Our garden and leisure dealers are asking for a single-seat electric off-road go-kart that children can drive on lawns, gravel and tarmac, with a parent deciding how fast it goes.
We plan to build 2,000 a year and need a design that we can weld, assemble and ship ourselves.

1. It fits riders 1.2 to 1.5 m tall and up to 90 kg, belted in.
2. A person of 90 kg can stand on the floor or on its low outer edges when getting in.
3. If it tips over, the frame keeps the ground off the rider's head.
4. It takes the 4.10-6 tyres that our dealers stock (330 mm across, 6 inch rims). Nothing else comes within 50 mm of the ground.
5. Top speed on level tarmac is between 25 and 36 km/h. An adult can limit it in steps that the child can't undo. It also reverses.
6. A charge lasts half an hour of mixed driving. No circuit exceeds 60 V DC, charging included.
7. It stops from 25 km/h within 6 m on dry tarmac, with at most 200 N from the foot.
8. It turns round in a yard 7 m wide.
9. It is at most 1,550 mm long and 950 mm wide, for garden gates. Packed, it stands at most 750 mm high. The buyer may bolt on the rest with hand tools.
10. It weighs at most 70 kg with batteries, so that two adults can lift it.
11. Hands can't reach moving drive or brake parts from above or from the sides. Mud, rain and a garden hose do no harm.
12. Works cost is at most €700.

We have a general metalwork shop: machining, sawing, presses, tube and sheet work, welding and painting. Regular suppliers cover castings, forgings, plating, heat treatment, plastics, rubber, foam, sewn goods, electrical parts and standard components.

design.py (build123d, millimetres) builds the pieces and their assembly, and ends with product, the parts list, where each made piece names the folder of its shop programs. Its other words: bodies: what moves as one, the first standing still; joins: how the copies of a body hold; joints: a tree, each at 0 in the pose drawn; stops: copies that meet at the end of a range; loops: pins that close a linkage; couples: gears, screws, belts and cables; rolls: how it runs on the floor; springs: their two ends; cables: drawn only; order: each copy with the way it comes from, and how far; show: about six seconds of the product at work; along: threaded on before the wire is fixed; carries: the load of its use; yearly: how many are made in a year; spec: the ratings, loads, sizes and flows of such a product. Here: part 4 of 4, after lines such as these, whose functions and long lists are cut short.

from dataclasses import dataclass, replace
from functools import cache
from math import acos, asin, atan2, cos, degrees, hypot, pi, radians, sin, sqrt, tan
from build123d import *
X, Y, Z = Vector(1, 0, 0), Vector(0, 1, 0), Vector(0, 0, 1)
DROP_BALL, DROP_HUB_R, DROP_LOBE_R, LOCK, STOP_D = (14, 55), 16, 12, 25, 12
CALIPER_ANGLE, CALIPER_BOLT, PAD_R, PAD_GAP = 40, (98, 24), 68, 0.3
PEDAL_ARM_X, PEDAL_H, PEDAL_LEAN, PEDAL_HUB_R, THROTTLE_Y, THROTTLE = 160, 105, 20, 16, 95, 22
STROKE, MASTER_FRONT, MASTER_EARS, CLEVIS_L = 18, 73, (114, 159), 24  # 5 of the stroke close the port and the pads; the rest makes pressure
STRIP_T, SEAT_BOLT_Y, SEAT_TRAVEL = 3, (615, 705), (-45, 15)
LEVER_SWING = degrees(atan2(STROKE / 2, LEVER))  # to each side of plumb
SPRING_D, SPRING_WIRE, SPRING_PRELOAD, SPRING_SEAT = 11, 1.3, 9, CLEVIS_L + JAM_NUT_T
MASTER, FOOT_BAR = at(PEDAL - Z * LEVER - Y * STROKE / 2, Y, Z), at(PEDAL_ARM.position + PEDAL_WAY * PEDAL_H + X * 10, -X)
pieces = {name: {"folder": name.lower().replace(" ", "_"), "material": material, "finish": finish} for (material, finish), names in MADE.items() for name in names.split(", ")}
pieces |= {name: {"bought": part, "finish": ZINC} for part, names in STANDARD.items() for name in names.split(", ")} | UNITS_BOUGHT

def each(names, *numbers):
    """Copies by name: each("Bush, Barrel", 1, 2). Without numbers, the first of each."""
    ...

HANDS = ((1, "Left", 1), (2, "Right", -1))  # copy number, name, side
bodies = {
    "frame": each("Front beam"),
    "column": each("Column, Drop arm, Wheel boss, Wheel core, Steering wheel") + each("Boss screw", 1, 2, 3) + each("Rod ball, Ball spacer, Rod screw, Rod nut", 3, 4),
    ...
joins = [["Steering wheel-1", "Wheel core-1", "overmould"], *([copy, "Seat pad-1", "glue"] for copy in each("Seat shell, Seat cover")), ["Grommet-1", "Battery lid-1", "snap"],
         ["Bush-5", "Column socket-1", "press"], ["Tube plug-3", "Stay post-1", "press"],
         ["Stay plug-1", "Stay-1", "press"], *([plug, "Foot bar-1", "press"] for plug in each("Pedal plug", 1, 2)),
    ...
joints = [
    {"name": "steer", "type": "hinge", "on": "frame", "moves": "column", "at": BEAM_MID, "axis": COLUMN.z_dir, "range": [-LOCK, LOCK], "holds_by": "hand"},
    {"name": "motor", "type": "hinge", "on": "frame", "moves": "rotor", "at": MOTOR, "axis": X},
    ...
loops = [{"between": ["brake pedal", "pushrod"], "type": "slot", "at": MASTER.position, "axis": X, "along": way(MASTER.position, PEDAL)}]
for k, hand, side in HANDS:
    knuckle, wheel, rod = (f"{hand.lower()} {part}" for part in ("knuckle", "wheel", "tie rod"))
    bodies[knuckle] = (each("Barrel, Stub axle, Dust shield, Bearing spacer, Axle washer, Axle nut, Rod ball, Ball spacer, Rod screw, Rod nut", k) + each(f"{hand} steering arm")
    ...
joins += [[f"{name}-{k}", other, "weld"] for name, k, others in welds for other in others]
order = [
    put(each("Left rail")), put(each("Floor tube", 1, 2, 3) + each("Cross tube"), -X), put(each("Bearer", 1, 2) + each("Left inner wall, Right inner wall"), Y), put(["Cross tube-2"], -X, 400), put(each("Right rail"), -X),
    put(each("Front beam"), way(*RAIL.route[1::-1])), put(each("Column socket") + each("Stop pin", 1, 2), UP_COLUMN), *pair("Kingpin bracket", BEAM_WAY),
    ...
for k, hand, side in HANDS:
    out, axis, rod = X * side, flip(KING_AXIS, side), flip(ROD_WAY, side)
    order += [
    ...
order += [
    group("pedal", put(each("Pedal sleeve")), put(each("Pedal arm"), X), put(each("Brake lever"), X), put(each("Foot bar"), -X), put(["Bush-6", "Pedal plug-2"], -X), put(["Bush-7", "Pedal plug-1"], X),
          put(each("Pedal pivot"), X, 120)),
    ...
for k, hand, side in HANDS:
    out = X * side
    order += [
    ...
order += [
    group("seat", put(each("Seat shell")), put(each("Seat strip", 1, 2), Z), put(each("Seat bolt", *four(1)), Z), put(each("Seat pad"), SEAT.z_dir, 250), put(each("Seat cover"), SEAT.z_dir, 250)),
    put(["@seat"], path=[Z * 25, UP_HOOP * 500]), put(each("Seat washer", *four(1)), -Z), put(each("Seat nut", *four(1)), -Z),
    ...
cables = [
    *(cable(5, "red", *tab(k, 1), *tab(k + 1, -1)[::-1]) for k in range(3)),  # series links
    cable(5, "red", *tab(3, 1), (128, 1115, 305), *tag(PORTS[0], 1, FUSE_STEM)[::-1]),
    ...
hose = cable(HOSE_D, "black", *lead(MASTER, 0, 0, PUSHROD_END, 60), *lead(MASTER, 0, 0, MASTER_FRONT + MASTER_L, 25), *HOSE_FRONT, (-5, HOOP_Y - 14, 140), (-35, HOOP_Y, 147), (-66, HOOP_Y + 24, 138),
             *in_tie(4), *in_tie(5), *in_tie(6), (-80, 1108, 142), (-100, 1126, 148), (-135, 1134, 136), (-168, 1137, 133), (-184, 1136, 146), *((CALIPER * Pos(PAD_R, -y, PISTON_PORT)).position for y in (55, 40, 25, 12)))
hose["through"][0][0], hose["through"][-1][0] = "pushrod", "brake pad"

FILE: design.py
product = {
    "name": "Children's off-road electric go-kart, 48 V 1000 W",
    "yearly": 2000,
    "pieces": pieces, "bodies": bodies, "joins": joins, "joints": joints, "loops": loops, "cables": [*cables, hose], "order": order,
    "stops": [{"joint": "steer", "at": side * LOCK, "between": ["Drop arm-1", f"Stop pin-{3 - k}"]} for k, hand, side in HANDS]
    + [{"joint": "seat", "at": end, "between": each("Seat bolt, Seat rail")} for end in SEAT_TRAVEL]
    + [{"joint": "brake", "at": 0, "between": each("Brake lever, Pedal box")}, {"joint": "pad", "at": PAD_GAP, "between": each("Brake pad, Brake disc")}],
    "couples": [{"follows": "rear axle", "drive": "motor", "between": each("Sprocket, Motor shaft"), "belt": "Chain-1"},
                {"follows": "pad", "drive": "master", "ratio": PAD_GAP / STROKE, "cable": True}],
    "springs": [{"copy": "Return spring-1", "from": ["pushrod", MASTER.position + Y * SPRING_SEAT], "to": ["frame", MASTER.position + Y * MASTER_FRONT]}],
    "rolls": {"along": -Y, "wheels": [["left wheel", "Tyre-1"], ["right wheel", "Tyre-2"], ["rear axle", "Tyre-3", "Tyre-4"]], "driven_by": "rear axle"},
    "carries": [{"on": ["Seat shell-1"], "newtons": 890}],
    "show": [{"move": {"steer": LOCK}, "seconds": 0.7}, {"move": {"steer": -LOCK}, "seconds": 1.2}, {"move": {"steer": 0, "throttle": THROTTLE}, "seconds": 0.7},
             {"move": {"motor": 1440}, "seconds": 2.5, "steady": True}, {"move": {"throttle": 0, "brake": 1.2 * LEVER_SWING, "motor": 1640}, "seconds": 0.6}, {"move": {"brake": 0}, "seconds": 0.4}],
    "spec": {"size": [864, 1400, 931], "grams": 70000, "volts": 48, "watts": 1000, "loads": [{"joint": "brake", "newtons": 200}, {"joint": "steer", "newton_metres": 30}]},
}
